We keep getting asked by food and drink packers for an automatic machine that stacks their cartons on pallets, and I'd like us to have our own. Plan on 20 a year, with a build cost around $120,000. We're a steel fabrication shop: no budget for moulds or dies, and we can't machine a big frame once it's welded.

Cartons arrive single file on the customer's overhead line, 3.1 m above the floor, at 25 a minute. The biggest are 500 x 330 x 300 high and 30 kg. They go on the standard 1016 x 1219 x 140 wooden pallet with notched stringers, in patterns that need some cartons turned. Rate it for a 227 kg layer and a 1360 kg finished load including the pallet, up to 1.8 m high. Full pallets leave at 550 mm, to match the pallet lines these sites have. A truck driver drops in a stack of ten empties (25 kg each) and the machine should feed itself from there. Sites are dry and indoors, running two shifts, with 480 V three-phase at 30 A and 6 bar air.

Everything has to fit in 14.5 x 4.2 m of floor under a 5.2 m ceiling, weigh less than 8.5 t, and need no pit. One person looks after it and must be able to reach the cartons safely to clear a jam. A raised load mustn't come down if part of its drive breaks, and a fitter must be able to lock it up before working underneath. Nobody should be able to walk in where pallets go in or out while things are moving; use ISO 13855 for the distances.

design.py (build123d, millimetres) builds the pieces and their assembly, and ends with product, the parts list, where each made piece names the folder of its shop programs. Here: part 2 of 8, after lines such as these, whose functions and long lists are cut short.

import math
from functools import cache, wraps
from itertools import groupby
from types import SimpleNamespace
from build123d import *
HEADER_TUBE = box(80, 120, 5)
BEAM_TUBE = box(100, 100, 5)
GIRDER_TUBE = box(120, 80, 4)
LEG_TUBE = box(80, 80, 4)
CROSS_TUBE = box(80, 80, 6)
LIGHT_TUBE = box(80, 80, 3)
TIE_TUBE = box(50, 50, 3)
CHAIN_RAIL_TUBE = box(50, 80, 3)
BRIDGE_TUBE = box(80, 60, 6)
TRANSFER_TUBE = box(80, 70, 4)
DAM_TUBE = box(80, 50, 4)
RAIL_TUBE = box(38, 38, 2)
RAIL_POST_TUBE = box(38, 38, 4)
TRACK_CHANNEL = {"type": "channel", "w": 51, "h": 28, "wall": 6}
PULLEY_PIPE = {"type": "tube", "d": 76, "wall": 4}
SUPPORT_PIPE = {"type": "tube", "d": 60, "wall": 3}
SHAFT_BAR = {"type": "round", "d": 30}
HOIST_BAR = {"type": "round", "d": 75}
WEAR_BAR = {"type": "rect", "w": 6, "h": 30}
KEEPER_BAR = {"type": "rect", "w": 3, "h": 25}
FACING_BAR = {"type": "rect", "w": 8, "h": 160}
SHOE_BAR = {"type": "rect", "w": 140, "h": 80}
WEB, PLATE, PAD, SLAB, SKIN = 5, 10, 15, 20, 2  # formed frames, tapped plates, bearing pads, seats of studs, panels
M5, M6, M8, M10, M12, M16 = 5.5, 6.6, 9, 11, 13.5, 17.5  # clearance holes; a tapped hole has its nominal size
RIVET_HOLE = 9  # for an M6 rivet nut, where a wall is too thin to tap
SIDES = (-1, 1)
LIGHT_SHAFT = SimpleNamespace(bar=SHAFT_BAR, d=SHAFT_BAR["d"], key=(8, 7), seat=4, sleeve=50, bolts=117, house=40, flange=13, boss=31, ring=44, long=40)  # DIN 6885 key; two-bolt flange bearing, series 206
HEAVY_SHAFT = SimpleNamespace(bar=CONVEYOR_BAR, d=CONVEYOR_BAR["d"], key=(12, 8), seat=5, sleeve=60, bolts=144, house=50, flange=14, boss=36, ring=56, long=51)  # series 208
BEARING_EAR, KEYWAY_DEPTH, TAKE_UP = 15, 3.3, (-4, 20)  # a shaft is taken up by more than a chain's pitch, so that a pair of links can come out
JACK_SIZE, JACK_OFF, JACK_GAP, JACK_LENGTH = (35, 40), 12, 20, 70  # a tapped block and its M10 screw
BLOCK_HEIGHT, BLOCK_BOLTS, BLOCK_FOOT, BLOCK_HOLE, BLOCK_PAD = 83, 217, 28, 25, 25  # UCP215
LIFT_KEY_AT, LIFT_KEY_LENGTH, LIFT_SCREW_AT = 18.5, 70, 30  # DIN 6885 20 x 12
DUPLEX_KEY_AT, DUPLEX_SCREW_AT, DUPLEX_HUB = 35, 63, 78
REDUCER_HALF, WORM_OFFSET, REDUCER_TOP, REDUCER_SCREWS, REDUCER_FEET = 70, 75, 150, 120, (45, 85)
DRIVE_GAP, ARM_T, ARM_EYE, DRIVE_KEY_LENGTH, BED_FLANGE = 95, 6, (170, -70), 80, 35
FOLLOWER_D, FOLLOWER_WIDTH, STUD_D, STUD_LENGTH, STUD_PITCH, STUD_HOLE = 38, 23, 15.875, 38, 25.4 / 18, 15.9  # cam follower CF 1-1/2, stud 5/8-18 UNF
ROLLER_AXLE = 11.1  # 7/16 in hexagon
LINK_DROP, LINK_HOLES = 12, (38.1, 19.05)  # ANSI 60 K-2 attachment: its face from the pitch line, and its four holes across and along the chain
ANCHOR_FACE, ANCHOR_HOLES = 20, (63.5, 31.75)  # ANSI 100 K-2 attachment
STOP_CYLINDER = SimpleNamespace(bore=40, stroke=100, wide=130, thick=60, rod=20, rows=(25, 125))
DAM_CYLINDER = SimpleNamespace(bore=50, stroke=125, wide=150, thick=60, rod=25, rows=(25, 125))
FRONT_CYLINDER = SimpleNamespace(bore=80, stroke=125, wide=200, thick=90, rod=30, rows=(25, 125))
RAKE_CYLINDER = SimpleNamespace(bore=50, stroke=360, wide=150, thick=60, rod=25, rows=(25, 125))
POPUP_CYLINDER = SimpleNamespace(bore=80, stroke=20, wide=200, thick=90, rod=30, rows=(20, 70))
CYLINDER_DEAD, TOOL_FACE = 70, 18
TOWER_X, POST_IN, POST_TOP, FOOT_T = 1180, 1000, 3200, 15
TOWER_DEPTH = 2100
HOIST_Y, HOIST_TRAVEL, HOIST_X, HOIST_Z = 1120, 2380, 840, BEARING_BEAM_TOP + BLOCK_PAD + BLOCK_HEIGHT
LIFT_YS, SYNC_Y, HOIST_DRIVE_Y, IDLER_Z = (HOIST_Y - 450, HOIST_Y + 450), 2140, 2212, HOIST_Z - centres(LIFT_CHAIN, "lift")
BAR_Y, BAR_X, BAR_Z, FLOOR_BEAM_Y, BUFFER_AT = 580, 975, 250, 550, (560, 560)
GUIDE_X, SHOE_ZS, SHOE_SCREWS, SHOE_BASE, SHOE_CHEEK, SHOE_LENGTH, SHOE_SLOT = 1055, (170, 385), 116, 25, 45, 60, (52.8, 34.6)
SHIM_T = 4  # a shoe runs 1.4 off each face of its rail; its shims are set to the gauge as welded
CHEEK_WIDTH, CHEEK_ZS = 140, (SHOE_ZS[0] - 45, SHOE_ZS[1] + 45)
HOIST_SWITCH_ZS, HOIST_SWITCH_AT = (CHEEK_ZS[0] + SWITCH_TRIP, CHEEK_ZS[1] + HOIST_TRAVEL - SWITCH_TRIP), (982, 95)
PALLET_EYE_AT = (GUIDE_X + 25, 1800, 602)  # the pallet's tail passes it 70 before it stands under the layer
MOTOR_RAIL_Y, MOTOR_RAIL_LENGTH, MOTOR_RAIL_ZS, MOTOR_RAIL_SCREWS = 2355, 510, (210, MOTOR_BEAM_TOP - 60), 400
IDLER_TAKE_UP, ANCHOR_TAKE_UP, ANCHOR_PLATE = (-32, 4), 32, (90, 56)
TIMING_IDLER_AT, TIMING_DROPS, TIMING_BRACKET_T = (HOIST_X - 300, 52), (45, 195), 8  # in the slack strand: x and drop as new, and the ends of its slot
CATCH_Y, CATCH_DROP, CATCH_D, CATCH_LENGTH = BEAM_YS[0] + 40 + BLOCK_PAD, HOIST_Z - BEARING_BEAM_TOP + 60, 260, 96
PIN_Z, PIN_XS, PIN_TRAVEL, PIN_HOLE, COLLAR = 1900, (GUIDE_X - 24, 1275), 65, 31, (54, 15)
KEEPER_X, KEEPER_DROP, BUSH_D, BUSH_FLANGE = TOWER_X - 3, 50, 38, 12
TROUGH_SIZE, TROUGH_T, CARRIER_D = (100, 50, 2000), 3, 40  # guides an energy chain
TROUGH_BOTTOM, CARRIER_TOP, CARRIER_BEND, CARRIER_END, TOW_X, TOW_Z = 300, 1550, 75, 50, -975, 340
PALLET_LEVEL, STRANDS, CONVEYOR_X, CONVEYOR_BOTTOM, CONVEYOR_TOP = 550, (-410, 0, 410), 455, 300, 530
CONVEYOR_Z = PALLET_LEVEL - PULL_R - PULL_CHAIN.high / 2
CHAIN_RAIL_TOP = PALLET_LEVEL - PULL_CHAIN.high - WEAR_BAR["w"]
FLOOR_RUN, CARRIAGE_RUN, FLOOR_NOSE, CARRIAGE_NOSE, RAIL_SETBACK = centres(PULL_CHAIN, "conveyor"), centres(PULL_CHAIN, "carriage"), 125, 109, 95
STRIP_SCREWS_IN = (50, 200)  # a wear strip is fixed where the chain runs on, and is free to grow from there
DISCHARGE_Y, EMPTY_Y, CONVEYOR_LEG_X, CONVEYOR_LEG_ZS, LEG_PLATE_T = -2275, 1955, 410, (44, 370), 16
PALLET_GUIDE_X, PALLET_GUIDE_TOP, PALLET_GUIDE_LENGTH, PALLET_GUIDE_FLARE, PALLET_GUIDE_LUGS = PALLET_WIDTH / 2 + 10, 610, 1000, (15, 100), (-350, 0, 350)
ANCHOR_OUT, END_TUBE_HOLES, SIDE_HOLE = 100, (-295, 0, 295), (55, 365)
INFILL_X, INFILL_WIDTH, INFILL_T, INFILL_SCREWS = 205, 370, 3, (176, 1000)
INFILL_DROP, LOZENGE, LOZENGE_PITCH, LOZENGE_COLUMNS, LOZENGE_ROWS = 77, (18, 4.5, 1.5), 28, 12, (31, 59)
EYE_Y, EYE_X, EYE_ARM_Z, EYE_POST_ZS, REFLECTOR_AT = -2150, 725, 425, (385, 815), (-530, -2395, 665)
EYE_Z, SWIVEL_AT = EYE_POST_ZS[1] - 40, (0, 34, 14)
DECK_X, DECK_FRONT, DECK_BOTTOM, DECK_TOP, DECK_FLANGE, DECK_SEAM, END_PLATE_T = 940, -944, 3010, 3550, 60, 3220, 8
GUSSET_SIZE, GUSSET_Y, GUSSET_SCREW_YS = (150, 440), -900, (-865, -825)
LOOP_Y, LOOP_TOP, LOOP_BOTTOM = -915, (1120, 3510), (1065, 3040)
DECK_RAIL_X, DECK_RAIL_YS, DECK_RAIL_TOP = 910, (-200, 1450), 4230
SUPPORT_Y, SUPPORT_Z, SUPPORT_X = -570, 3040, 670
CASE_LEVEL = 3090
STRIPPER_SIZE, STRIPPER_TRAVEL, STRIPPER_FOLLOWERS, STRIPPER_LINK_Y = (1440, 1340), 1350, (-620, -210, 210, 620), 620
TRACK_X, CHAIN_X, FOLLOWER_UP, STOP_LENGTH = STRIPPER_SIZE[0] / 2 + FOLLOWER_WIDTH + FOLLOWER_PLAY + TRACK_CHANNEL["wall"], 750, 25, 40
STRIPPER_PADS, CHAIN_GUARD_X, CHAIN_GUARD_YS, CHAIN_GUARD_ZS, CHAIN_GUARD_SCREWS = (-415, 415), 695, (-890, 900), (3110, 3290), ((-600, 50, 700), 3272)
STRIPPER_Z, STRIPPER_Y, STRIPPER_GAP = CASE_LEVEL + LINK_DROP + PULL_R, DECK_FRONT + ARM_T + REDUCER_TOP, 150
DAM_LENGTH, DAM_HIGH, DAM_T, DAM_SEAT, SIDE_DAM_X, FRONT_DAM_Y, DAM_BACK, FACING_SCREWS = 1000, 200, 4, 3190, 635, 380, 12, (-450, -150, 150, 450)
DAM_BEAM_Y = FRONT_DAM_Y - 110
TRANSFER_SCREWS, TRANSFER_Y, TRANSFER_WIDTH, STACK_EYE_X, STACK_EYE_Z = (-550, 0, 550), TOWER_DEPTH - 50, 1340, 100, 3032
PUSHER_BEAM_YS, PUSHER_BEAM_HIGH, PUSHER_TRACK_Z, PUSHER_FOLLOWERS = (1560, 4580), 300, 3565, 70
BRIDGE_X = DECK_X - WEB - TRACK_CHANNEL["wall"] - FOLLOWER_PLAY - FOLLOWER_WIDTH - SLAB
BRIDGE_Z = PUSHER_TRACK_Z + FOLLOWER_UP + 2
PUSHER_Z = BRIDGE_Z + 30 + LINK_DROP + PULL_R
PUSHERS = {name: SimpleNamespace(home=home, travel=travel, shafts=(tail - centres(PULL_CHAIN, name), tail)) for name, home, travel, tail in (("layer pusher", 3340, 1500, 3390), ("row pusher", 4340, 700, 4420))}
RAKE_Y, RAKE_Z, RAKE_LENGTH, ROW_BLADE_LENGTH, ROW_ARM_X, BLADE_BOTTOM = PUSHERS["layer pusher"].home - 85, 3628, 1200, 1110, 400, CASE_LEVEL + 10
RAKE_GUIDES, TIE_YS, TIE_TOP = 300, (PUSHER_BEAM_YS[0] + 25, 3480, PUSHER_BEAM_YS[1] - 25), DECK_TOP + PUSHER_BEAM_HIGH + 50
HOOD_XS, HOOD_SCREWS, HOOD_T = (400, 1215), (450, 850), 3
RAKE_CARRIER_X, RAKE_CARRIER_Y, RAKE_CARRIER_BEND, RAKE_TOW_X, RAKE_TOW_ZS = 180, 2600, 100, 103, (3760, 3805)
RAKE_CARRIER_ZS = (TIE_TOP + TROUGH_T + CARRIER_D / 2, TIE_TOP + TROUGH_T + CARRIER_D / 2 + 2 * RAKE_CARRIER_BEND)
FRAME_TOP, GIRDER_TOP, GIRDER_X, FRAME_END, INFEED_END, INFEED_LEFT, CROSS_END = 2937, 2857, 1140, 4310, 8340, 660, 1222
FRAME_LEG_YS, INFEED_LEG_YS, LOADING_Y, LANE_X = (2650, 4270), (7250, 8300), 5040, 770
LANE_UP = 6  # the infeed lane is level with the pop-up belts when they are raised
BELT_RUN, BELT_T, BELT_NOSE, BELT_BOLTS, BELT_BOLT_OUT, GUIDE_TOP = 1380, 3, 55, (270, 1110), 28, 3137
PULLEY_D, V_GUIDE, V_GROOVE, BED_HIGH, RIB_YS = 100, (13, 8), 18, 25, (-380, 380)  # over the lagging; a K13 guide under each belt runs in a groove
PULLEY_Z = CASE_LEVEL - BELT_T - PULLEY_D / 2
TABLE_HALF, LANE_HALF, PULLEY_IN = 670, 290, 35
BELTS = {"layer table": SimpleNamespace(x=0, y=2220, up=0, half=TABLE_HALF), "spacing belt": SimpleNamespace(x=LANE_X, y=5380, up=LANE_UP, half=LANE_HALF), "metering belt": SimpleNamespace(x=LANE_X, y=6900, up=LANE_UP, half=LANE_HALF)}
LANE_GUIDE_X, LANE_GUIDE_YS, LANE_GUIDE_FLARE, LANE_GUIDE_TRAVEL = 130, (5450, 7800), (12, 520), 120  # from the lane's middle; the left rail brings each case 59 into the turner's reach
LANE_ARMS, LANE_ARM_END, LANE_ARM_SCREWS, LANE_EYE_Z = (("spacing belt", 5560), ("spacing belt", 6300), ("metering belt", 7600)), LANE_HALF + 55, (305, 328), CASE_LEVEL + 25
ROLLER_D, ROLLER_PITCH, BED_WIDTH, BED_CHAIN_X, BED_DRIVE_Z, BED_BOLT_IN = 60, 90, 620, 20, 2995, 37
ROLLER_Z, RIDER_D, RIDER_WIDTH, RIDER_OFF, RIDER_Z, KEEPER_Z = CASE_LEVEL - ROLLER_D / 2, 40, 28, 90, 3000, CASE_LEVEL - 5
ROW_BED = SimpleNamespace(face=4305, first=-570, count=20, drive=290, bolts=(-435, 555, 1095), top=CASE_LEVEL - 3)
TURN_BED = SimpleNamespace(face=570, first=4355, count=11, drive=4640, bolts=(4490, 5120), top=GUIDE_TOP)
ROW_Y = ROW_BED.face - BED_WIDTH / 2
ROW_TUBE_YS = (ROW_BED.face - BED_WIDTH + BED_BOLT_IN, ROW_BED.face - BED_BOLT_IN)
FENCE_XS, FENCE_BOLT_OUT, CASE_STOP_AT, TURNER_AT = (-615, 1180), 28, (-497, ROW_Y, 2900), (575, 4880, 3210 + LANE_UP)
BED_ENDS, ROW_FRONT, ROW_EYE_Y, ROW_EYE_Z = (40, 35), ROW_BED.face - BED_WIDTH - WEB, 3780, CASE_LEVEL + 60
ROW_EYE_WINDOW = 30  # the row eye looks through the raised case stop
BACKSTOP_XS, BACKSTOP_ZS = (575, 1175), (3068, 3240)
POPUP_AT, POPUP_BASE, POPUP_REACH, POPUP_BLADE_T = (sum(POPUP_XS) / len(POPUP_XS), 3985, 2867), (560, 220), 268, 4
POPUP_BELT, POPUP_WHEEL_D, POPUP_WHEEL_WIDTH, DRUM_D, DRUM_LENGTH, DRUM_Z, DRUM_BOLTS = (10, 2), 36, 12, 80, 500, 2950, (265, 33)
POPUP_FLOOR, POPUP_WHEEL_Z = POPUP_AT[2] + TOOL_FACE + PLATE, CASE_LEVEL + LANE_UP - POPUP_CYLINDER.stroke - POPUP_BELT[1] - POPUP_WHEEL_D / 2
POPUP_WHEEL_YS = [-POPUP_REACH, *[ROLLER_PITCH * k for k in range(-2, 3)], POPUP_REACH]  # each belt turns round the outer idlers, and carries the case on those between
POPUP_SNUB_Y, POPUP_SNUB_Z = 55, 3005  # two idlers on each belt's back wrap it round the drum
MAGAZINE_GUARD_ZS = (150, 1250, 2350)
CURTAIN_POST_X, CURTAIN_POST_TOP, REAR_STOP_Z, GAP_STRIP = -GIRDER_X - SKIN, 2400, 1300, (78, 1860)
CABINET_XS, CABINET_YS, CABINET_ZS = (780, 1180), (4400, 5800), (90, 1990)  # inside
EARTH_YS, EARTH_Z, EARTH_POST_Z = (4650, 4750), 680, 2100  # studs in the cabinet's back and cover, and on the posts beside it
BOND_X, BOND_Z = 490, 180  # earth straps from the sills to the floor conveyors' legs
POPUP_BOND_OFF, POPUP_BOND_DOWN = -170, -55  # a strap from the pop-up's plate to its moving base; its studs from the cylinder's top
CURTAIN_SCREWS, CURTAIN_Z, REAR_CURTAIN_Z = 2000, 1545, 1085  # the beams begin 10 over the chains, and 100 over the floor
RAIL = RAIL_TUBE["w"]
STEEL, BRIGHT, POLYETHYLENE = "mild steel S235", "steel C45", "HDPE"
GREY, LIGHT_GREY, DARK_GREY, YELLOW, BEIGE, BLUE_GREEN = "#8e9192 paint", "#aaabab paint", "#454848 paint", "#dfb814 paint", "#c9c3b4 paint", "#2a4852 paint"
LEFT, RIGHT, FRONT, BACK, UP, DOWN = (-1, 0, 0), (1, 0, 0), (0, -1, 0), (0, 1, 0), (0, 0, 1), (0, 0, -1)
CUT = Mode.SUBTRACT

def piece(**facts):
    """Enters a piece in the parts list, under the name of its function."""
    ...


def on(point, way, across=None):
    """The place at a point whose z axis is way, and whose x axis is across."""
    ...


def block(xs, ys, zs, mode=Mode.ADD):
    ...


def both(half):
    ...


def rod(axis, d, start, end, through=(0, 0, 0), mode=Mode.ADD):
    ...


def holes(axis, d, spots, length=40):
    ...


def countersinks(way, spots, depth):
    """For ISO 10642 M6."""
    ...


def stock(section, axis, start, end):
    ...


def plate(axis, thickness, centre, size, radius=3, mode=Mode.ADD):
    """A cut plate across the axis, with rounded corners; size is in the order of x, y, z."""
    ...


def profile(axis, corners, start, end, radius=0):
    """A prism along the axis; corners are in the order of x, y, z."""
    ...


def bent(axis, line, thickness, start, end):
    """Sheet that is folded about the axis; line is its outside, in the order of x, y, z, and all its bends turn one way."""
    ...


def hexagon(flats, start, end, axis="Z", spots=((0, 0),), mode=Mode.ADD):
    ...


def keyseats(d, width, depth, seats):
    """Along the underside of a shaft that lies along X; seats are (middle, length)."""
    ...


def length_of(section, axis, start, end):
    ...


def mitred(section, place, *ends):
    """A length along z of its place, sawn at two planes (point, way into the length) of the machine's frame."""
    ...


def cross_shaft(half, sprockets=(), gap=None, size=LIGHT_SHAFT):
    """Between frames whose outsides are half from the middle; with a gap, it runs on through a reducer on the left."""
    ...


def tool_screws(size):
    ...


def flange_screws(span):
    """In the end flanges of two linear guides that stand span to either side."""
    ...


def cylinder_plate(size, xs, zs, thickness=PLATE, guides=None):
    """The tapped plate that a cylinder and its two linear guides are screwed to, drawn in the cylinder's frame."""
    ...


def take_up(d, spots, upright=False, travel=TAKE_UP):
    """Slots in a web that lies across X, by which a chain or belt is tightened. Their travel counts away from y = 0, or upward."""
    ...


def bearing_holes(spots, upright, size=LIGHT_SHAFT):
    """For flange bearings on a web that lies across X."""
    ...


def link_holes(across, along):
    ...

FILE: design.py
@piece(finish="#f0dc10 paint")
def make_corner_gusset():
    wide, high = GUSSET_SIZE
    with BuildPart() as part:
        bent("X", [(0, high), (0, 0), (95, 0)], WEB, 0, wide)
        with BuildSketch(Plane.XZ):
            Polygon((25, high), (wide, 25), (wide, high), align=None)
        extrude(amount=WEB, both=True, mode=CUT)
        holes("Z", M8, [(35, y - GUSSET_Y, 0) for y in GUSSET_SCREW_YS])
    return part.part


LOOP_LEAN = Vector(LOOP_TOP[0] - LOOP_BOTTOM[0], 0, LOOP_TOP[1] - LOOP_BOTTOM[1]).normalized()
LOOP_STILE = on((LOOP_BOTTOM[0], LOOP_Y, LOOP_BOTTOM[1]), LOOP_LEAN, BACK)
LOOP_INSIDE = (LOOP_STILE.position + LOOP_LEAN.cross(Vector(BACK)) * 25, LOOP_LEAN.cross(Vector(BACK)))
LOOP_ARMS = [on((DECK_X, LOOP_Y, z), RIGHT, BACK) for z in (LOOP_TOP[1], LOOP_BOTTOM[1])]


@piece(finish=YELLOW)
def make_bracket_top_arm():
    return mitred(TIE_TUBE, LOOP_ARMS[0], ((DECK_X, 0, 0), RIGHT), LOOP_INSIDE)


@piece(finish=YELLOW)
def make_bracket_bottom_arm():
    return mitred(TIE_TUBE, LOOP_ARMS[1], ((DECK_X, 0, 0), RIGHT), LOOP_INSIDE)


@piece(finish=YELLOW)
def make_bracket_stile():
    return mitred(TIE_TUBE, LOOP_STILE, ((0, 0, LOOP_BOTTOM[1] - 30), UP), ((0, 0, LOOP_TOP[1] + 30), DOWN))


@piece(finish=YELLOW)
def make_deck_rail_post():
    return length_of(RAIL_POST_TUBE, "Z", DECK_TOP, DECK_RAIL_TOP - RAIL)


@piece(finish=YELLOW)
def make_deck_rail():
    return length_of(RAIL_TUBE, "Y", DECK_RAIL_YS[0] - RAIL / 2, DECK_RAIL_YS[1] + RAIL / 2)


@piece(finish=YELLOW)
def make_deck_rail_return():
    return length_of(RAIL_TUBE, "X", RAIL / 2, 170)


@piece(finish=YELLOW)
def make_beacon_pad():
    with BuildPart() as part:
        plate("Z", ARM_T, (0, 0, ARM_T / 2), (32, 50))
        holes("Z", 12, [(0, 0, 0)])
    return part.part


@piece()
def make_support_bracket():
    with BuildPart() as part:
        bent("Y", [(SUPPORT_X, SUPPORT_Z + 30), (SUPPORT_X, DECK_BOTTOM - WEB), (DECK_X - 15, DECK_BOTTOM - WEB)], WEB, *both(40))
    return part.part


@piece(finish="#cfd0d2 paint")
def make_support_pipe():
    return length_of(SUPPORT_PIPE, "X", *both(SUPPORT_X))


def track(start, end, stops, switches):
    """Along z, open toward +y, and tapped for its stops and, M12 x 1, for its inductive switches."""
    with BuildPart() as part:
        stock(TRACK_CHANNEL, "Z", start, end)
        holes("Y", 8, [(0, 0, z) for z in stops])
        holes("Y", 12, [(0, 0, z) for z in switches])
    return part.part


STOP_OFF = FOLLOWER_D / 2 + STOP_LENGTH / 2
STRIPPER_STOP_Y = HOIST_Y + STRIPPER_FOLLOWERS[-1] + STOP_OFF
STRIPPER_SWITCH_YS = (HOIST_Y + STRIPPER_FOLLOWERS[0] - STRIPPER_TRAVEL, HOIST_Y + STRIPPER_FOLLOWERS[-1])
PUSHER_STOP_YS = [y for p in PUSHERS.values() for y in (p.home - p.travel - PUSHER_FOLLOWERS - STOP_OFF, p.home + PUSHER_FOLLOWERS + STOP_OFF)]
PUSHER_SWITCH_YS = [y for p in PUSHERS.values() for y in (p.home - p.travel - PUSHER_FOLLOWERS, p.home + PUSHER_FOLLOWERS)]  # under the follower that leads into each end


@piece(finish="bare steel")
def make_stripper_track():
    return track(DECK_FRONT + 20, TOWER_DEPTH, [STRIPPER_STOP_Y], STRIPPER_SWITCH_YS)


@piece(finish="bare steel")
def make_pusher_track():
    return track(*PUSHER_BEAM_YS, PUSHER_STOP_YS, PUSHER_SWITCH_YS)


@piece()
def make_stripper_idler_lug():
    with BuildPart() as part:
        bottom, top = DECK_BOTTOM + 45, STRIPPER_Z + 40
        plate("X", PLATE, (PLATE / 2, 0, (top + bottom) / 2), (120, top - bottom))
        take_up(M16, [(0, 0, STRIPPER_Z)], travel=both(TAKE_UP[1]))
    return part.part


@piece()
def make_track_stay():
    with BuildPart() as part:
        plate("Z", PLATE, ((TRACK_X + DECK_X - WEB) / 2, 0, DECK_BOTTOM + 40), (DECK_X - WEB - TRACK_X, 160))
    return part.part


@piece()
def make_side_dam_shelf():
    return cylinder_plate(DAM_CYLINDER, both(80), (SIDE_DAM_X + DAM_BACK + TOOL_FACE - DECK_X + WEB, -8))


@piece()
def make_front_dam_shelf():
    return cylinder_plate(FRONT_CYLINDER, both(100), (-150, -5))


@piece()
def make_dam_beam():
    return length_of(DAM_TUBE, "X", *both(DECK_X - WEB))


def dam_middle(size):
    """A dam's middle, from the axis of its cylinder; it lies below, so it is negative."""
    return BLADE_BOTTOM + DAM_HIGH / 2 - DAM_SEAT - size.thick / 2


def dam(size):
    """In its cylinder's frame."""
    with BuildPart() as part:
        face, low = TOOL_FACE + DAM_T, dam_middle(size) - DAM_HIGH / 2
        bent("X", [(low, face - 28), (low, face), (low + DAM_HIGH, face), (low + DAM_HIGH, face - 28)], DAM_T, *both(DAM_LENGTH / 2))
        holes("Z", M8, [(x, 0, face) for x in tool_screws(size)])
        holes("Z", RIVET_HOLE, [(x, dam_middle(size), face) for x in FACING_SCREWS])
    return part.part


def dam_facing(size):
    with BuildPart() as part:
        stock(FACING_BAR, "X", *both(DAM_LENGTH / 2))
        holes("Y", 18, [(x, 0, dam_middle(size)) for x in tool_screws(size)])
        countersinks(BACK, [(x, 4, 0) for x in FACING_SCREWS], 10)
    return part.part


@piece()
def make_side_dam():
    return dam(DAM_CYLINDER)


@piece()
def make_front_dam():
    return dam(FRONT_CYLINDER)


@piece(material=POLYETHYLENE, finish="white plastic")
def make_side_dam_facing():
    return dam_facing(DAM_CYLINDER)


@piece(material=POLYETHYLENE, finish="white plastic")
def make_front_dam_facing():
    return dam_facing(FRONT_CYLINDER)


@piece(finish="polished steel")
def make_stripper_plate():
    with BuildPart() as part:
        plate("Z", PLATE, (0, 0, -PLATE / 2), STRIPPER_SIZE, 5)
        plate("Z", PLATE, (0, STRIPPER_LINK_Y - HOIST_Y, -PLATE / 2), (2 * CHAIN_X + 64, 50), 5)  # its ears reach under the chains
        holes("Z", 5, [(x + a, STRIPPER_LINK_Y - HOIST_Y + b, 0) for x in both(CHAIN_X) for a, b in link_holes(*LINK_HOLES)])
    return part.part


@piece()
def make_stripper_bar():
    with BuildPart() as part:
        top, bottom = CASE_LEVEL - PLATE, DECK_BOTTOM + 4
        plate("X", SLAB, (0, 0, (top + bottom) / 2), (STRIPPER_SIZE[1] - 20, top - bottom))
        holes("X", STUD_HOLE, [(0, y, DECK_BOTTOM + FOLLOWER_UP) for y in STRIPPER_FOLLOWERS])
        holes("X", 16, [(0, y, DECK_BOTTOM + FOLLOWER_UP) for y in STRIPPER_PADS])
    return part.part


@piece(finish=YELLOW)
def make_stripper_chain_guard():
    """Over the chain on the catwalk's side; its skirt is notched for the shaft and the dam beam."""
    (bottom, top), web = CHAIN_GUARD_ZS, DECK_X - WEB
    with BuildPart() as part:
        bent("Y", [(CHAIN_GUARD_X, bottom), (CHAIN_GUARD_X, top), (web, top), (web, top - 34)], SKIN, *CHAIN_GUARD_YS)
        for y, half in ((STRIPPER_Y, 25), (DAM_BEAM_Y, 45)):
            block((CHAIN_GUARD_X, CHAIN_GUARD_X + SKIN), (y - half, y + half), (bottom, STRIPPER_Z + 22), CUT)
        holes("X", RIVET_HOLE, [(web, y, CHAIN_GUARD_SCREWS[1]) for y in CHAIN_GUARD_SCREWS[0]])
    return part.part


@piece()
def make_transfer_beam():
    with BuildPart() as part:
        stock(TRANSFER_TUBE, "X", *both(TRANSFER_WIDTH / 2))
        holes("Z", RIVET_HOLE, [(x, 0, 35) for x in TRANSFER_SCREWS])
        holes("Y", 5, [(STACK_EYE_X + x, -40, STACK_EYE_Z - DECK_BOTTOM - 35) for x in both(12)])
    return part.part


@piece(finish="polished steel")
def make_transfer_plate():
    with BuildPart() as part:
        front, back = HOIST_Y + STRIPPER_SIZE[1] / 2 + 5, BELTS["layer table"].y - BELT_NOSE - 2
        plate("Z", PLATE, (0, (front + back) / 2 - TRANSFER_Y, -PLATE / 2), (TRANSFER_WIDTH, back - front))
        countersinks(UP, [(x, 0, 0) for x in TRANSFER_SCREWS], 10)
    return part.part


# Pushers

def pusher_beam(side):
    top = DECK_TOP + PUSHER_BEAM_HIGH
    with BuildPart() as part:
        bent("Y", [(-side * DECK_FLANGE, DECK_TOP), (0, DECK_TOP), (0, top), (-side * DECK_FLANGE, top)], WEB, *PUSHER_BEAM_YS)
        bearing_holes([(0, y, PUSHER_Z) for p in PUSHERS.values() for y in p.shafts], True)
        if side < 0:
            holes("X", M12, [(0, p.shafts[0] + ARM_EYE[0], PUSHER_Z + ARM_EYE[1]) for p in PUSHERS.values()])
        else:
            holes("X", 30, [(0, y, PUSHER_TRACK_Z + TRACK_CHANNEL["w"] / 2) for y in PUSHER_SWITCH_YS], 2 * WEB)  # room for a socket on each switch's lock nut
    return part.part


@piece()
def make_left_pusher_beam():
    return pusher_beam(-1)


@piece()
def make_right_pusher_beam():
    return pusher_beam(1)


@piece()
def make_pusher_upright():
    return length_of(LEG_TUBE, "Z", FRAME_TOP, DECK_TOP + 75)


@piece()
def make_pusher_tie():
    with BuildPart() as part:
        stock(TIE_TUBE, "X", *both(DECK_X - 15))
        holes("Z", RIVET_HOLE, [(x, 0, 25) for x in HOOD_SCREWS], 20)
        holes("Y", RIVET_HOLE, [(x + 30, -25, 0) for x in HOOD_SCREWS], 20)
    return part.part


@piece(material="aluminium 5052-H32", finish=YELLOW)
def make_pusher_hood():
    """Covers all that moves within reach of the catwalk."""
    with BuildPart() as part:
        bent("Y", [(HOOD_XS[0], TIE_TOP + 30), (HOOD_XS[0], TIE_TOP), (HOOD_XS[1], TIE_TOP), (HOOD_XS[1], TIE_TOP + 30)], HOOD_T, *PUSHER_BEAM_YS)
        holes("Z", M6, [(x, y, TIE_TOP) for x in HOOD_SCREWS for y in TIE_YS])
    return part.part


@piece(finish=YELLOW)
def make_hood_end():
    with BuildPart() as part:
        plate("Y", HOOD_T, (sum(HOOD_XS) / 2, -HOOD_T / 2, (TIE_TOP + PUSHER_TRACK_Z - 10) / 2), (HOOD_XS[1] - HOOD_XS[0], TIE_TOP - PUSHER_TRACK_Z + 10))
        holes("Y", M6, [(x + 30, 0, TIE_TOP - 25) for x in HOOD_SCREWS])
    return part.part


@piece()
def make_carrier_trough():
    wide, high, length = TROUGH_SIZE
    with BuildPart() as part:
        bent("Y", [(-wide / 2, high), (-wide / 2, 0), (wide / 2, 0), (wide / 2, high)], TROUGH_T, 0, length)
    return part.part


@piece(finish=YELLOW)
def make_rake_tow_arm():
    """Carries the moving end of the rake's energy chain, whose leads pass through its eye."""
    left, right, z = RAKE_TOW_X - 18, RAKE_TOW_X + 18, RAKE_CARRIER_ZS[1]
    with BuildPart() as part:
        profile("Y", [(left, RAKE_TOW_ZS[0] - 20), (right, RAKE_TOW_ZS[0] - 20), (right, z - 35), (RAKE_CARRIER_X + 35, z - 35), (RAKE_CARRIER_X + 35, z + 35), (left, z + 35)], 0, ARM_T, 5)
        holes("Y", M8, [(RAKE_TOW_X, 0, z) for z in RAKE_TOW_ZS])
        holes("Y", CARRIER_D + 2, [(RAKE_CARRIER_X, 0, RAKE_CARRIER_ZS[1])])
    return part.part


@piece(finish=YELLOW)
def make_pusher_bridge():
    with BuildPart() as part:
        stock(BRIDGE_TUBE, "X", *both(BRIDGE_X))
        holes("Z", 5, [(x + a, b, 30) for x in both(CHAIN_X) for a, b in link_holes(*LINK_HOLES)])
    return part.part


@piece(finish=YELLOW)
def make_pusher_cheek():
    with BuildPart() as part:
        plate("X", SLAB, (SLAB / 2, 0, 1), (2 * PUSHER_FOLLOWERS + 36, 66))
        holes("X", STUD_HOLE, [(0, y, PUSHER_TRACK_Z + FOLLOWER_UP - BRIDGE_Z) for y in both(PUSHER_FOLLOWERS)])
        holes("X", 16, [(0, 0, PUSHER_TRACK_Z + FOLLOWER_UP - BRIDGE_Z)])
    return part.part


@piece(finish=YELLOW)
def make_rake_plate():
    """In its cylinder's frame."""
    with BuildPart() as part:
        add(cylinder_plate(RAKE_CYLINDER, both(RAKE_GUIDES + 60), (-200, RAKE_Z - BRIDGE_Z + 30), PAD, RAKE_GUIDES))
        holes("Y", 8, [(RAKE_TOW_X, 0, RAKE_Z - z) for z in RAKE_TOW_ZS], 200)
    return part.part


@piece(finish=YELLOW)
def make_rake_blade():
    """In its cylinder's frame."""
    with BuildPart() as part:
        bent("X", [(-28, TOOL_FACE), (30, TOOL_FACE), (30, RAKE_Z - RAKE_CYLINDER.stroke - BLADE_BOTTOM)], ARM_T, *both(RAKE_LENGTH / 2))
        holes("Z", M8, [(x, 0, TOOL_FACE) for x in (*tool_screws(RAKE_CYLINDER), *flange_screws(RAKE_GUIDES))])
    return part.part


@piece(finish=YELLOW)
def make_row_arm():
    return length_of(TIE_TUBE, "Z", BLADE_BOTTOM + 30, BRIDGE_Z - 30)


@piece(finish=YELLOW)
def make_row_blade():
    with BuildPart() as part:
        bent("X", [(-30, BLADE_BOTTOM + 220), (-30, BLADE_BOTTOM), (15, BLADE_BOTTOM)], WEB, *both(ROW_BLADE_LENGTH / 2))
    return part.part


# Forming frame and infeed

@piece()
def make_base_plate():
    with BuildPart() as part:
        plate("Z", 8, (0, 0, 4), (130, 130), 8)
        holes("Z", M12, [(x, x, 0) for x in both(50)])  # for M12 anchors
    return part.part


@piece()
def make_frame_leg():
    return length_of(LIGHT_TUBE, "Z", 8, GIRDER_TOP + LANE_UP - 120)


@piece()
def make_curtain_leg():
    with BuildPart() as part:
        stock(LIGHT_TUBE, "Z", 8, GIRDER_TOP + LANE_UP - 120)
        holes("Y", 5, [(0, -40, REAR_CURTAIN_Z + z) for z in both(CURTAIN_SCREWS / 2)])
    return part.part


@piece()
def make_curtain_post():
    with BuildPart() as part:
        stock(LIGHT_TUBE, "Z", 8, CURTAIN_POST_TOP)
        holes("Y", 5, [(0, -40, REAR_CURTAIN_Z + z) for z in both(CURTAIN_SCREWS / 2)] + [(0, 40, REAR_STOP_Z + z) for z in both(50)])
        holes("X", RIVET_HOLE, [(-40, 0, z) for z in MAGAZINE_GUARD_ZS])
    return part.part


@piece()
def make_curtain_post_tie():
    return length_of(TIE_TUBE, "Y", FRAME_END, LOADING_Y - 40)


@piece(finish=BEIGE)
def make_loading_guard():
    """It laps over the left magazine guard, and shares its screws."""
    with BuildPart() as part:
        plate("X", SKIN, (-SKIN / 2, (FRAME_LEG_YS[1] + LOADING_Y) / 2, MAGAZINE_GUARD_ZS[1]), (LOADING_Y - FRAME_LEG_YS[1] + 40, MAGAZINE_GUARD_ZS[2] - MAGAZINE_GUARD_ZS[0] + 40))
        holes("X", M6, [(0, y, z) for y in (FRAME_LEG_YS[1], LOADING_Y) for z in MAGAZINE_GUARD_ZS])
    return part.part


@piece()
def make_gap_strip():
    """Closes the gap between a leg and the cabinet."""
    with BuildPart() as part:
        plate("Y", WEB, (GAP_STRIP[0] / 2, 0, CABINET_ZS[1] - GAP_STRIP[1] / 2), GAP_STRIP)
    return part.part


@piece()
def make_guard_leg():
    with BuildPart() as part:
        stock(LIGHT_TUBE, "Z", 8, GIRDER_TOP - 120)
        holes("X", RIVET_HOLE, [(40, 0, z) for z in MAGAZINE_GUARD_ZS])
        holes("Y", RIVET_HOLE, [(0, 40, EARTH_POST_Z)])
    return part.part


@piece(finish=BEIGE)
def make_magazine_guard():
    with BuildPart() as part:
        plate("X", SKIN, (SKIN / 2, 0, 0), (FRAME_LEG_YS[1] - FRAME_LEG_YS[0] + 40, MAGAZINE_GUARD_ZS[2] - MAGAZINE_GUARD_ZS[0] + 40))
        holes("X", M6, [(0, y - sum(FRAME_LEG_YS) / 2, z - MAGAZINE_GUARD_ZS[1]) for y in FRAME_LEG_YS for z in MAGAZINE_GUARD_ZS])
    return part.part


@piece()
def make_frame_girder():
    return length_of(GIRDER_TUBE, "Y", TOWER_DEPTH, FRAME_END)


@piece()
def make_infeed_girder():
    return length_of(GIRDER_TUBE, "Y", FRAME_END, INFEED_END)


@piece()
def make_motor_rail():
    with BuildPart() as part:
        stock(GIRDER_TUBE, "Y", *both(MOTOR_RAIL_LENGTH / 2))
        holes("X", RIVET_HOLE, [(40, y, 0) for y in both(MOTOR_RAIL_SCREWS / 2)])
    return part.part


@piece(finish=BEIGE)
def make_drive_guard():
    """Its long edges lie on the rear post and the guard leg."""
    with BuildPart() as part:
        plate("X", SKIN, (SKIN / 2, 0, MAGAZINE_GUARD_ZS[1]), (MOTOR_RAIL_LENGTH + 36, MAGAZINE_GUARD_ZS[2] - MAGAZINE_GUARD_ZS[0] + 40))
        holes("X", M6, [(0, y, z) for y in both(MOTOR_RAIL_SCREWS / 2) for z in MOTOR_RAIL_ZS])
    return part.part


@piece()
def make_motor_beam():
    with BuildPart() as part:
        stock(HEADER_TUBE, "X", *both(GIRDER_X - 40))
        holes("Z", 22, [(x - HOIST_X, 0, 60) for x in both(BLOCK_BOLTS / 2)])  # for the ends of the motor's screws
    return part.part


@piece()
def make_infeed_tie():
    return length_of(TIE_TUBE, "X", INFEED_LEFT + 40, GIRDER_X - 40)


def cross_tube(start, bolts):
    with BuildPart() as part:
        stock(CROSS_TUBE, "X", start, CROSS_END)
        holes("Z", 8, [(x, 0, 40) for x in bolts])
    return part.part


@piece()
def make_table_cross_tube():
    return cross_tube(-TOWER_X, both(TABLE_HALF + BELT_BOLT_OUT))


@piece()
def make_row_cross_tube():
    return cross_tube(-TOWER_X, [*ROW_BED.bolts, FENCE_XS[0] - FENCE_BOLT_OUT, FENCE_XS[1] + FENCE_BOLT_OUT])


@piece()
def make_turn_cross_tube():
    return cross_tube(TURN_BED.face - 10, (TURN_BED.face + BED_BOLT_IN, TURN_BED.face + BED_WIDTH - BED_BOLT_IN))


@piece()
def make_belt_cross_tube():
    return cross_tube(LANE_X - LANE_HALF - 55, [LANE_X + x for x in both(LANE_HALF + BELT_BOLT_OUT)])


@piece()
def make_belt_side():
    """The right one, its inside at x = 0; the pulleys slide into the open slots at its ends."""
    with BuildPart() as part:
        bent("Y", [(0, GUIDE_TOP), (0, FRAME_TOP), (45, FRAME_TOP)], WEB, *both(BELT_RUN / 2 + BELT_NOSE))
        with BuildSketch(Plane.YZ):
            with Locations(*[(y, PULLEY_Z) for y in both(BELT_RUN / 2 + BELT_NOSE)]):
                SlotCenterToCenter(2 * BELT_NOSE - 2 * TAKE_UP[0], LIGHT_SHAFT.d + 6)
        extrude(amount=WEB, mode=CUT)
        take_up(M12, [(0, y, PULLEY_Z + z) for y in both(BELT_RUN / 2) for z in both(LIGHT_SHAFT.bolts / 2)])
        holes("X", M12, [(0, y, PULLEY_Z + ARM_EYE[1]) for y in both(BELT_RUN / 2 - ARM_EYE[0])])
        holes("X", 12, [(0, 0, LANE_EYE_Z)])  # M12 x 1
        holes("Z", M8, [(BELT_BOLT_OUT, y - BELT_RUN / 2, FRAME_TOP) for y in BELT_BOLTS])
    return part.part


def slider_bed(width):
    """One of the channels that carry a belt; its guide runs between the middle two."""
    top = CASE_LEVEL - BELT_T
    with BuildPart() as part:
        bent("Y", [(-width / 2, top - BED_HIGH), (-width / 2, top), (width / 2, top), (width / 2, top - BED_HIGH)], 3, *both(BELT_RUN / 2 - 60))
    return part.part


TABLE_BED, LANE_BED = (TABLE_HALF - V_GROOVE / 2) / 2, LANE_HALF - V_GROOVE / 2


@piece()
def make_table_bed():
    return slider_bed(TABLE_BED)


@piece()
def make_lane_bed():
    return slider_bed(LANE_BED)


@piece()
def make_table_rib():
    return length_of(TIE_TUBE, "X", *both(TABLE_HALF))


@piece()
def make_lane_rib():
    return length_of(TIE_TUBE, "X", *both(LANE_HALF))


@piece()
def make_jack_block():
    """About its screw, whose tip lies at z = 0."""
    with BuildPart() as part:
        plate("Z", PAD, (JACK_SIZE[0] / 2 - JACK_OFF, 0, JACK_GAP + PAD / 2), JACK_SIZE)
        holes("Z", 10, [(0, 0, JACK_GAP)])
    return part.part


LANE_FLARE = on((0, 0, 0), Vector(BACK).rotate(Axis.Z, -LANE_GUIDE_FLARE[0]), UP)


@piece(finish=YELLOW)
def make_lane_guide():
    return length_of(RAIL_TUBE, "Y", LANE_GUIDE_YS[0] - LANE_GUIDE_YS[1], 0)


@piece(finish=YELLOW)
def make_lane_guide_flare():
    return mitred(RAIL_TUBE, LANE_FLARE, ((0, 0, 0), BACK), ((LANE_FLARE * Pos(0, 0, LANE_GUIDE_FLARE[1])).position, -Plane(LANE_FLARE).z_dir))


@piece(finish=YELLOW)
def make_lane_guide_arm():
    """Its slot sets the right rail to the width of the case."""
    start, slot = LANE_GUIDE_X + RAIL, (LANE_ARM_SCREWS[0] - LANE_GUIDE_TRAVEL, LANE_ARM_SCREWS[1] + 4)
    with BuildPart() as part:
        plate("Z", WEB, ((start + LANE_ARM_END) / 2, 0, WEB / 2), (LANE_ARM_END - start, 50))
        with BuildSketch():
            with Locations((sum(slot) / 2, 0)):
                SlotCenterToCenter(slot[1] - slot[0], M8)
        extrude(amount=WEB, mode=CUT)
    return part.part


@piece()
def make_lane_guide_pad():
    with BuildPart() as part:
        plate("Z", PLATE, ((LANE_HALF + LANE_ARM_END) / 2, 0, -PLATE / 2), (LANE_ARM_END - LANE_HALF, 60))
        holes("Z", 8, [(x, 0, 0) for x in LANE_ARM_SCREWS])
    return part.part


@piece(finish="bare steel")
def make_table_pulley_shell():
    return length_of(PULLEY_PIPE, "X", *both(TABLE_HALF - PULLEY_IN))


@piece(finish="bare steel")
def make_lane_pulley_shell():
    return length_of(PULLEY_PIPE, "X", *both(LANE_HALF - PULLEY_IN))


@piece(finish="bare steel")
def make_pulley_disc():
    bore, rim = LIGHT_SHAFT.d / 2 + 0.1, PULLEY_PIPE["d"] / 2 - PULLEY_PIPE["wall"] - 0.1
    with BuildPart() as part:
        with BuildSketch(Plane.XZ):
            Polygon((bore, 0), (rim, 0), (rim, PLATE - 1), (rim - 1, PLATE), (bore, PLATE), align=None)
        revolve(axis=Axis.Z)
    return part.part


@piece(material="structural steel S355", finish="bare steel")
def make_table_head_shaft():
    return cross_shaft(TABLE_HALF + WEB, gap=DRIVE_GAP)


@piece(material="structural steel S355", finish="bare steel")
def make_table_tail_shaft():
    return cross_shaft(TABLE_HALF + WEB)


@piece(material="structural steel S355", finish="bare steel")
def make_lane_head_shaft():
    return cross_shaft(LANE_HALF + WEB, gap=DRIVE_GAP)


@piece(material="structural steel S355", finish="bare steel")
def make_lane_tail_shaft():
    return cross_shaft(LANE_HALF + WEB)


def rollers_of(bed):
    return [bed.first + ROLLER_PITCH * k for k in range(bed.count)]

def bed_side(bed, driven):
    """Along y, its inside at x = 0; the flange points under the rollers."""
    inward, along = 1 if driven else -1, rollers_of(bed)
    with BuildPart() as part:
        bent("Y", [(-inward * WEB, bed.top), (-inward * WEB, FRAME_TOP), (inward * 55, FRAME_TOP)], WEB, along[0] - BED_ENDS[0], along[-1] + BED_ENDS[1])
        hexagon(ROLLER_AXLE + 0.3, *both(WEB), "X", [(y, ROLLER_Z) for y in along], CUT)
        holes("Z", M8, [(inward * BED_BOLT_IN, y, FRAME_TOP) for y in bed.bolts])
        if driven:
            holes("X", LIGHT_SHAFT.ring, [(0, bed.drive, BED_DRIVE_Z)])
            holes("X", M8, [(0, bed.drive + y, BED_DRIVE_Z) for y in both(REDUCER_SCREWS / 2)])
            take_up(M10, [(0, bed.drive + y, RIDER_Z) for y in both(RIDER_OFF)], True, both(8))
    return part.part


def chain_keeper(bed):
    """Lies over the roller chain: it holds it in the teeth, and keeps cases and fingers out."""
    return length_of(KEEPER_BAR, "Y", rollers_of(bed)[0] - BED_ENDS[0], rollers_of(bed)[-1] + BED_ENDS[1])


@piece()
def make_row_chain_keeper():
    return chain_keeper(ROW_BED)


@piece()
def make_turn_chain_keeper():
    return chain_keeper(TURN_BED)


@piece()
def make_row_drive_side():
    return bed_side(ROW_BED, True)


@piece()
def make_row_plain_side():
    return bed_side(ROW_BED, False)


@piece()
def make_turn_drive_side():
    return bed_side(TURN_BED, True)


@piece()
def make_turn_plain_side():
    return bed_side(TURN_BED, False)


@piece()
def make_row_fence():
    with BuildPart() as part:
        bent("Y", [(0, CASE_LEVEL + 200), (0, FRAME_TOP), (45, FRAME_TOP)], WEB, *both(BED_WIDTH / 2 - 10))
        holes("Z", M8, [(FENCE_BOLT_OUT, y - ROW_Y, FRAME_TOP) for y in ROW_TUBE_YS])
        holes("X", 12, [(0, ROW_Y - ROW_EYE_Y, ROW_EYE_Z)])  # M12 x 1
    return part.part


@piece()
def make_backstop():
    """The pop-up belts pull each case square against it."""
    with BuildPart() as part:
        bent("X", [(0, BACKSTOP_ZS[0]), (0, BACKSTOP_ZS[1]), (-40, BACKSTOP_ZS[1])], WEB, *BACKSTOP_XS)
        holes("Y", 12, [(LANE_X, 0, ROW_EYE_Z)])  # M12 x 1
    return part.part


@piece()
def make_popup_plate():
    """In its cylinder's frame; it hangs between the row's cross tubes, and the base moves in its notch."""
    near, far = ROW_TUBE_YS[0] + 40 - POPUP_AT[1], ROW_TUBE_YS[1] - 40 - POPUP_AT[1]
    with BuildPart() as part:
        add(cylinder_plate(POPUP_CYLINDER, (near, far), (-POPUP_CYLINDER.stroke - CYLINDER_DEAD, FRAME_TOP - POPUP_AT[2] - 12)))
        plate("Y", 200, (0, 0, 60), (POPUP_BASE[1] + 20, 100), 5, CUT)
        holes("Y", 6, [(POPUP_BOND_OFF, 0, POPUP_BOND_DOWN)], 200)
    return part.part


@piece(finish="zinc steel")
def make_popup_base():
    with BuildPart() as part:
        plate("Z", PLATE, (0, 0, -PLATE / 2), POPUP_BASE)
        holes("Z", M8, [(0, y, 0) for y in tool_screws(POPUP_CYLINDER)])
        holes("Z", 8, [(x, y, 0) for x in both(DRUM_BOLTS[0]) for y in both(DRUM_BOLTS[1])])
        holes("Z", 6, [(POPUP_BOND_OFF, 0, 0)])
    return part.part


@piece(finish="zinc steel")
def make_popup_blade():
    """Beside its belt, whose idlers stand proud of its top edge; the drum motor passes through its arch."""
    inner, top, foot, ear = -POPUP_WHEEL_WIDTH / 2, POPUP_WHEEL_Z + POPUP_WHEEL_D / 2, POPUP_BASE[1] / 2, POPUP_REACH + 14
    outer = inner - POPUP_BLADE_T
    with BuildPart() as part:
        side = [(foot, POPUP_FLOOR), (ear, POPUP_WHEEL_Z - 16), (ear, top - 9)]
        profile("X", side + [(-y, z) for y, z in side[::-1]], outer, inner)
        rod("X", DRUM_D + 30, outer, inner, (0, 0, DRUM_Z), CUT)
        block((outer, inner), both(DRUM_D / 2 + 15), (POPUP_FLOOR, DRUM_Z), CUT)
        holes("X", 6, [(inner, y, POPUP_WHEEL_Z) for y in POPUP_WHEEL_YS])
        holes("X", 6, [(inner, y, POPUP_SNUB_Z) for y in both(POPUP_SNUB_Y)])
    return part.part


@piece()
def make_case_stop_plate():
    return cylinder_plate(STOP_CYLINDER, both(ROW_TUBE_YS[1] - ROW_Y - 40), (-150, FRAME_TOP - CASE_STOP_AT[2] - 8))


@piece(finish=YELLOW)
def make_case_stop():
    """In its cylinder's frame."""
    top = CASE_LEVEL - 5 - CASE_STOP_AT[2]
    with BuildPart() as part:
        bent("X", [(-22, TOOL_FACE), (30, TOOL_FACE), (30, top)], ARM_T, *both(200))
        plate("Y", ARM_T, (0, 30 - ARM_T / 2, top - 55), (550, 110))  # wide over the bed's flanges, to meet cases that run along the backstop
        holes("Z", M8, [(x, 0, TOOL_FACE) for x in tool_screws(STOP_CYLINDER)])
        holes("Y", ROW_EYE_WINDOW, [(ROW_EYE_Y - ROW_Y, 30, ROW_EYE_Z - CASE_STOP_AT[2] - STOP_CYLINDER.stroke)])
    return part.part


@piece()
def make_turner_shelf():
    return cylinder_plate(STOP_CYLINDER, both(70), (-150, -5))


@piece()
def make_turner_upstand():
    with BuildPart() as part:
        bottom, top = GUIDE_TOP + LANE_UP - 50, TURNER_AT[2] - STOP_CYLINDER.thick / 2 - PLATE
        plate("X", PLATE, (-WEB - PLATE / 2, 0, (top + bottom) / 2), (130, top - bottom))
    return part.part


@piece(finish=YELLOW)
def make_turner_paddle():
    """In its cylinder's frame; the swept-back leading edge lets straight cases by."""
    with BuildPart() as part:
        face = TOOL_FACE + ARM_T
        bent("Y", [(-80, face), (80, face), (115, face - 18)], ARM_T, BLADE_BOTTOM + LANE_UP - TURNER_AT[2], 40)
        holes("Z", M8, [(x, 0, face) for x in tool_screws(STOP_CYLINDER)])
    return part.part


# Hoist

def hoist_shaft(end, *keys):
    with BuildPart() as part:
        stock(HOIST_BAR, "X", 2, end)
        keyseats(HOIST_BAR["d"], 20, 7.5, [(y, LIFT_KEY_LENGTH) for y in (CATCH_Y + CATCH_LENGTH / 2, *(y + LIFT_KEY_AT for y in (*LIFT_YS, SYNC_Y)), *keys)])
    return part.part


@piece(material=BRIGHT, finish="bare steel")
def make_hoist_drive_shaft():
    return hoist_shaft(HOIST_DRIVE_Y + DUPLEX_HUB + 2, HOIST_DRIVE_Y + DUPLEX_KEY_AT)


@piece(material=BRIGHT, finish="bare steel")
def make_hoist_second_shaft():
    return hoist_shaft(SYNC_Y + 60)


@piece()
def make_hoist_idler_lug():
    with BuildPart() as part:
        plate("Y", PAD, (0, PAD / 2, 112), (90, 176))
        with BuildSketch(Plane.XZ):
            with Locations((0, IDLER_Z + sum(IDLER_TAKE_UP) / 2)):
                SlotCenterToCenter(IDLER_TAKE_UP[1] - IDLER_TAKE_UP[0], M16, rotation=90)
        extrude(amount=PAD, both=True, mode=CUT)
    return part.part


@piece()
def make_timing_bracket():
    """It reaches over the timing chain, and carries an idler inside its loop."""
    back, top = SYNC_Y + LIFT_IDLER_OFF + TIMING_BRACKET_T, DECK_BOTTOM - 85
    with BuildPart() as part:
        bent("X", [(TOWER_DEPTH, top), (back, top), (back, HOIST_Z - TIMING_DROPS[1] - 28)], TIMING_BRACKET_T, *both(45))
        with BuildSketch(Plane.ZX.offset(back)):
            with Locations((HOIST_Z - sum(TIMING_DROPS) / 2, 0)):
                SlotCenterToCenter(TIMING_DROPS[1] - TIMING_DROPS[0], M16)
        extrude(amount=-TIMING_BRACKET_T, mode=CUT)
    return part.part


@piece()
def make_buffer_lug():
    with BuildPart() as part:
        plate("Z", SLAB, (5, 0, SLAB / 2), (80, 80))
        holes("Z", 12, [(0, 0, 0)])
    return part.part


@piece()
def make_buffer_gusset():
    """On the buffer's lug, clear of its thread, and against the side beam."""
    with BuildPart() as part:
        profile("Y", [(-30, SLAB), (45, SLAB), (45, SLAB + 80), (30, SLAB + 80), (-30, SLAB + 15)], 30, 30 + ARM_T)
    return part.part


@piece(material=BRIGHT, finish="bare steel")
def make_lock_pin():
    """Slid in under the raised carriage before anyone works in the well or on the hoist's drive."""
    return length_of(SHAFT_BAR, "X", *PIN_XS)


COLLAR_XS = (KEEPER_X - WEB - BUSH_FLANGE - COLLAR[1], PIN_XS[1] - COLLAR[1] - 5)  # the pin's stop, and its grip
PIN_SWITCH_X = COLLAR_XS[0] + 5


@piece(finish=DARK_GREY)
def make_pin_keeper():
    with BuildPart() as part:
        bent("Y", [(GUIDE_X + 25, -KEEPER_DROP), (KEEPER_X, -KEEPER_DROP), (KEEPER_X, 36)], WEB, *both(35))
        holes("X", BUSH_D, [(KEEPER_X, 0, 0)])
        holes("Z", 12, [(PIN_SWITCH_X, 0, -KEEPER_DROP)])  # M12 x 1
    return part.part


@piece()
def make_hoist_switch_bracket():
    with BuildPart() as part:
        x, y = HOIST_SWITCH_AT
        bent("Z", [(GUIDE_X + 25 + WEB, 15), (GUIDE_X + 25 + WEB, -y), (x - 20, -y)], WEB, *both(20))
        holes("Y", 12, [(x, -y, 0)])  # M12 x 1
    return part.part


@piece()
def make_pallet_eye_bracket():
    with BuildPart() as part:
        reach = PALLET_EYE_AT[1] - HOIST_Y - BAR_Y + 15
        plate("X", ARM_T, (ARM_T / 2, (30 - reach) / 2, 0), (30 + reach, 40))
        holes("X", 5, [(0, y, 0) for y in both(12)])
    return part.part


@piece(finish=YELLOW)
def make_carriage_bar():
    return length_of(BEAM_TUBE, "X", *both(BAR_X))


@piece(finish=YELLOW)
def make_carriage_cheek():
    with BuildPart() as part:
        plate("X", PAD, (PAD / 2, 0, sum(SHOE_ZS) / 2), (CHEEK_WIDTH, CHEEK_ZS[1] - CHEEK_ZS[0]))
        holes("X", 8, [(0, y, z) for y in both(SHOE_SCREWS / 2) for z in SHOE_ZS])
    return part.part


@piece(finish=YELLOW)
def make_anchor_lug():
    """The chain's link is clamped to it through slots, by which each corner is levelled within a pitch."""
    with BuildPart() as part:
        near, half = HOIST_Y - BAR_Y + 50 - LIFT_YS[0], ANCHOR_PLATE[1] / 2 + JACK_GAP
        plate("X", PAD, (ANCHOR_FACE + PAD / 2, (near + 55) / 2, 0), (55 - near, 2 * half))
        take_up(M10, [(0, y, 0) for y in both(ANCHOR_HOLES[0] / 2)], True, both((ANCHOR_HOLES[1] + ANCHOR_TAKE_UP) / 2))
    return part.part


@piece(finish="zinc steel")
def make_anchor_plate():
    """Behind the lug; the jack screw bears on its top edge."""
    with BuildPart() as part:
        plate("X", PAD, (ANCHOR_FACE + 1.5 * PAD, 0, 0), ANCHOR_PLATE)
        holes("X", 8, [(ANCHOR_FACE + PAD, y, z) for y, z in link_holes(*ANCHOR_HOLES)])
    return part.part


@piece(finish=YELLOW)
def make_carriage_tow_arm():
    return length_of(TIE_TUBE, "X", TOW_X, -CONVEYOR_X)


@piece(finish="zinc steel")
def make_shoe_shim():
    with BuildPart() as part:  # a pack of four 1 mm leaves
        plate("Z", SHIM_T, (0, 0, -SHIM_T / 2), (SHOE_BAR["w"], SHOE_LENGTH))
        holes("Z", M10, [(x, 0, 0) for x in both(SHOE_SCREWS / 2)])
    return part.part


@piece(material=POLYETHYLENE, finish="white plastic")
def make_guide_shoe():
    with BuildPart() as part:
        wide, high = SHOE_BAR["w"], SHOE_BAR["h"]
        with Locations((0, 0, high / 2)):
            Box(wide, SHOE_LENGTH, high)
        block(both(SHOE_SLOT[0] / 2), both(SHOE_LENGTH), (SHOE_SLOT[1], high), CUT)
        for side in SIDES:
            block((side * SHOE_CHEEK, side * wide), both(SHOE_LENGTH), (SHOE_BASE, high), CUT)
        holes("Z", M10, [(x, 0, 0) for x in both(SHOE_SCREWS / 2)], 2 * SHOE_BASE)  # wide, so that each shoe is set to its rail
    return part.part


# Pallet conveyors

def conveyor_side(run, nose):
    """The right one, the outside of its web at x = 0."""
    with BuildPart() as part:
        bent("Y", [(40, CONVEYOR_BOTTOM), (-WEB, CONVEYOR_BOTTOM), (-WEB, CONVEYOR_TOP), (40, CONVEYOR_TOP)], WEB, *both(run / 2 + nose))
        bearing_holes([(0, y, CONVEYOR_Z) for y in both(run / 2)], False, HEAVY_SHAFT)
        holes("X", 30, [(0, y, SIDE_HOLE[1]) for y in both(run / 2 + SIDE_HOLE[0])])
        holes("X", M12, [(0, y, CONVEYOR_Z + ARM_EYE[1]) for y in both(run / 2 - ARM_EYE[0])])
    return part.part


def chain_rail(run, infill):
    with BuildPart() as part:
        stock(CHAIN_RAIL_TUBE, "Y", *both(run / 2 - RAIL_SETBACK))
        holes("Z", RIVET_HOLE, [(0, run / 2 - RAIL_SETBACK - y, 25) for y in STRIP_SCREWS_IN], 20)
        if infill:
            holes("Z", RIVET_HOLE, [(x, y, 25) for x in both(INFILL_X - INFILL_SCREWS[0]) for y in both(INFILL_SCREWS[1])], 20)
    return part.part


def wear_strip(run):
    with BuildPart() as part:
        stock(WEAR_BAR, "Y", *both(run / 2 - RAIL_SETBACK))
        countersinks(UP, [(0, run / 2 - RAIL_SETBACK - y, 3) for y in STRIP_SCREWS_IN], 10)
    return part.part


@piece()
def make_conveyor_side():
    return conveyor_side(FLOOR_RUN, FLOOR_NOSE)


@piece(finish=YELLOW)
def make_carriage_side():
    return conveyor_side(CARRIAGE_RUN, CARRIAGE_NOSE)


@piece()
def make_conveyor_rail():
    return chain_rail(FLOOR_RUN, True)


@piece()
def make_carriage_rail():
    return chain_rail(CARRIAGE_RUN, False)


@piece(material=POLYETHYLENE, finish="white plastic")
def make_conveyor_wear_strip():
    return wear_strip(FLOOR_RUN)


@piece(material=POLYETHYLENE, finish="white plastic")
def make_carriage_wear_strip():
    return wear_strip(CARRIAGE_RUN)


@piece()
def make_conveyor_rung():
    return length_of(TIE_TUBE, "X", *both(CONVEYOR_X - WEB))


@piece()
def make_return_rung():
    return length_of(RAIL_TUBE, "X", *both(CONVEYOR_X - WEB))


@piece()
def make_return_rail():
    """Carries a chain's slack strand over the legs."""
    return length_of(WEAR_BAR, "Y", *both(FLOOR_RUN / 2 - RAIL_SETBACK))


@piece(finish=YELLOW)
def make_pallet_guide():
    (out, along), end = PALLET_GUIDE_FLARE, PALLET_GUIDE_LENGTH / 2
    with BuildPart() as part:
        bent("Z", [(out, -end), (0, along - end), (0, end - along), (out, end)], WEB, CONVEYOR_TOP + WEB, PALLET_GUIDE_TOP)
    return part.part


@piece(finish=YELLOW)
def make_pallet_guide_lug():
    with BuildPart() as part:
        plate("Z", WEB, (-24, 0, CONVEYOR_TOP + WEB / 2), (64, 60))
    return part.part


@piece()
def make_conveyor_end_tube():
    with BuildPart() as part:
        stock(LEG_TUBE, "X", *both(CONVEYOR_X - WEB))
        holes("Y", M12, [(x, -40, 10) for x in END_TUBE_HOLES])
    return part.part


@piece()
def make_conveyor_leg():
    with BuildPart() as part:
        stock(LEG_TUBE, "Z", *CONVEYOR_LEG_ZS)
        holes("X", RIVET_HOLE, [(40, 0, BOND_Z)])
    return part.part


@piece()
def make_conveyor_leg_tie():
    return length_of(TIE_TUBE, "X", *both(CONVEYOR_LEG_X - 40))


@piece()
def make_leg_plate():
    with BuildPart() as part:
        plate("Z", LEG_PLATE_T, (0, 0, -LEG_PLATE_T / 2), (80, 80), 8)
        holes("Z", 16, [(0, 0, 0)])
    return part.part


INFILL_TOP, INFILL_END = CHAIN_RAIL_TOP + INFILL_T, FLOOR_RUN / 2 + 90
LOZENGES = [(LOZENGE_PITCH * (k - (LOZENGE_COLUMNS - 1) / 2), down, 45 * (-1) ** (k + row)) for k in range(LOZENGE_COLUMNS) for row, down in enumerate(LOZENGE_ROWS)]


@piece(material="aluminium 5052-H32", finish="aluminium")
def make_infill_plate():
    (length, width, high), top, end = LOZENGE, INFILL_TOP, INFILL_END
    with BuildPart() as part:
        bent("X", [(-end, top - INFILL_DROP), (-end, top), (end, top), (end, top - INFILL_DROP)], INFILL_T, *both(INFILL_WIDTH / 2))
        holes("Z", M6, [(x, y, top) for x in both(INFILL_SCREWS[0]) for y in both(INFILL_SCREWS[1])])
        for side in SIDES:
            for face, mode in ((end, Mode.ADD), (end - INFILL_T, CUT)):
                with BuildSketch(Plane((0, side * face, top), x_dir=RIGHT, z_dir=(0, side, 0))) as outline:
                    with Locations(*[Location((x, side * down), side * angle) for x, down, angle in LOZENGES]):
                        Rectangle(length + 2 * high, width + 2 * high)
                extrude(outline.sketch, high, taper=45, mode=mode)
    return part.part


@piece()
def make_eye_arm():
    return length_of(TIE_TUBE, "X", CONVEYOR_X, EYE_X - RAIL / 2)


@piece()
def make_eye_post():
    with BuildPart() as part:
        stock(RAIL_POST_TUBE, "Z", *EYE_POST_ZS)
        holes("X", 5, [(-RAIL / 2, 0, EYE_Z + z) for z in both(12)], 20)
    return part.part


@piece()
def make_reflector_bracket():
    with BuildPart() as part:
        x, _, z = REFLECTOR_AT
        bent("Y", [(x - WEB, z + 20), (x - WEB, CONVEYOR_TOP), (-CONVEYOR_X - 8, CONVEYOR_TOP)], WEB, *both(20))
        holes("X", 5, [(x, 0, z)])
    return part.part


@piece(material=BRIGHT, finish="bare steel")
def make_conveyor_head_shaft():
    return cross_shaft(CONVEYOR_X, STRANDS, DRIVE_GAP, HEAVY_SHAFT)


@piece(material=BRIGHT, finish="bare steel")
def make_conveyor_tail_shaft():
    return cross_shaft(CONVEYOR_X, STRANDS, size=HEAVY_SHAFT)


@piece(material=BRIGHT, finish="bare steel")
def make_stripper_shaft():
    return cross_shaft(DECK_X, both(CHAIN_X), STRIPPER_GAP)


@piece(material=BRIGHT, finish="bare steel")
def make_pusher_head_shaft():
    return cross_shaft(DECK_X, both(CHAIN_X), DRIVE_GAP)


@piece(material=BRIGHT, finish="bare steel")
def make_pusher_tail_shaft():
    return cross_shaft(DECK_X, both(CHAIN_X))
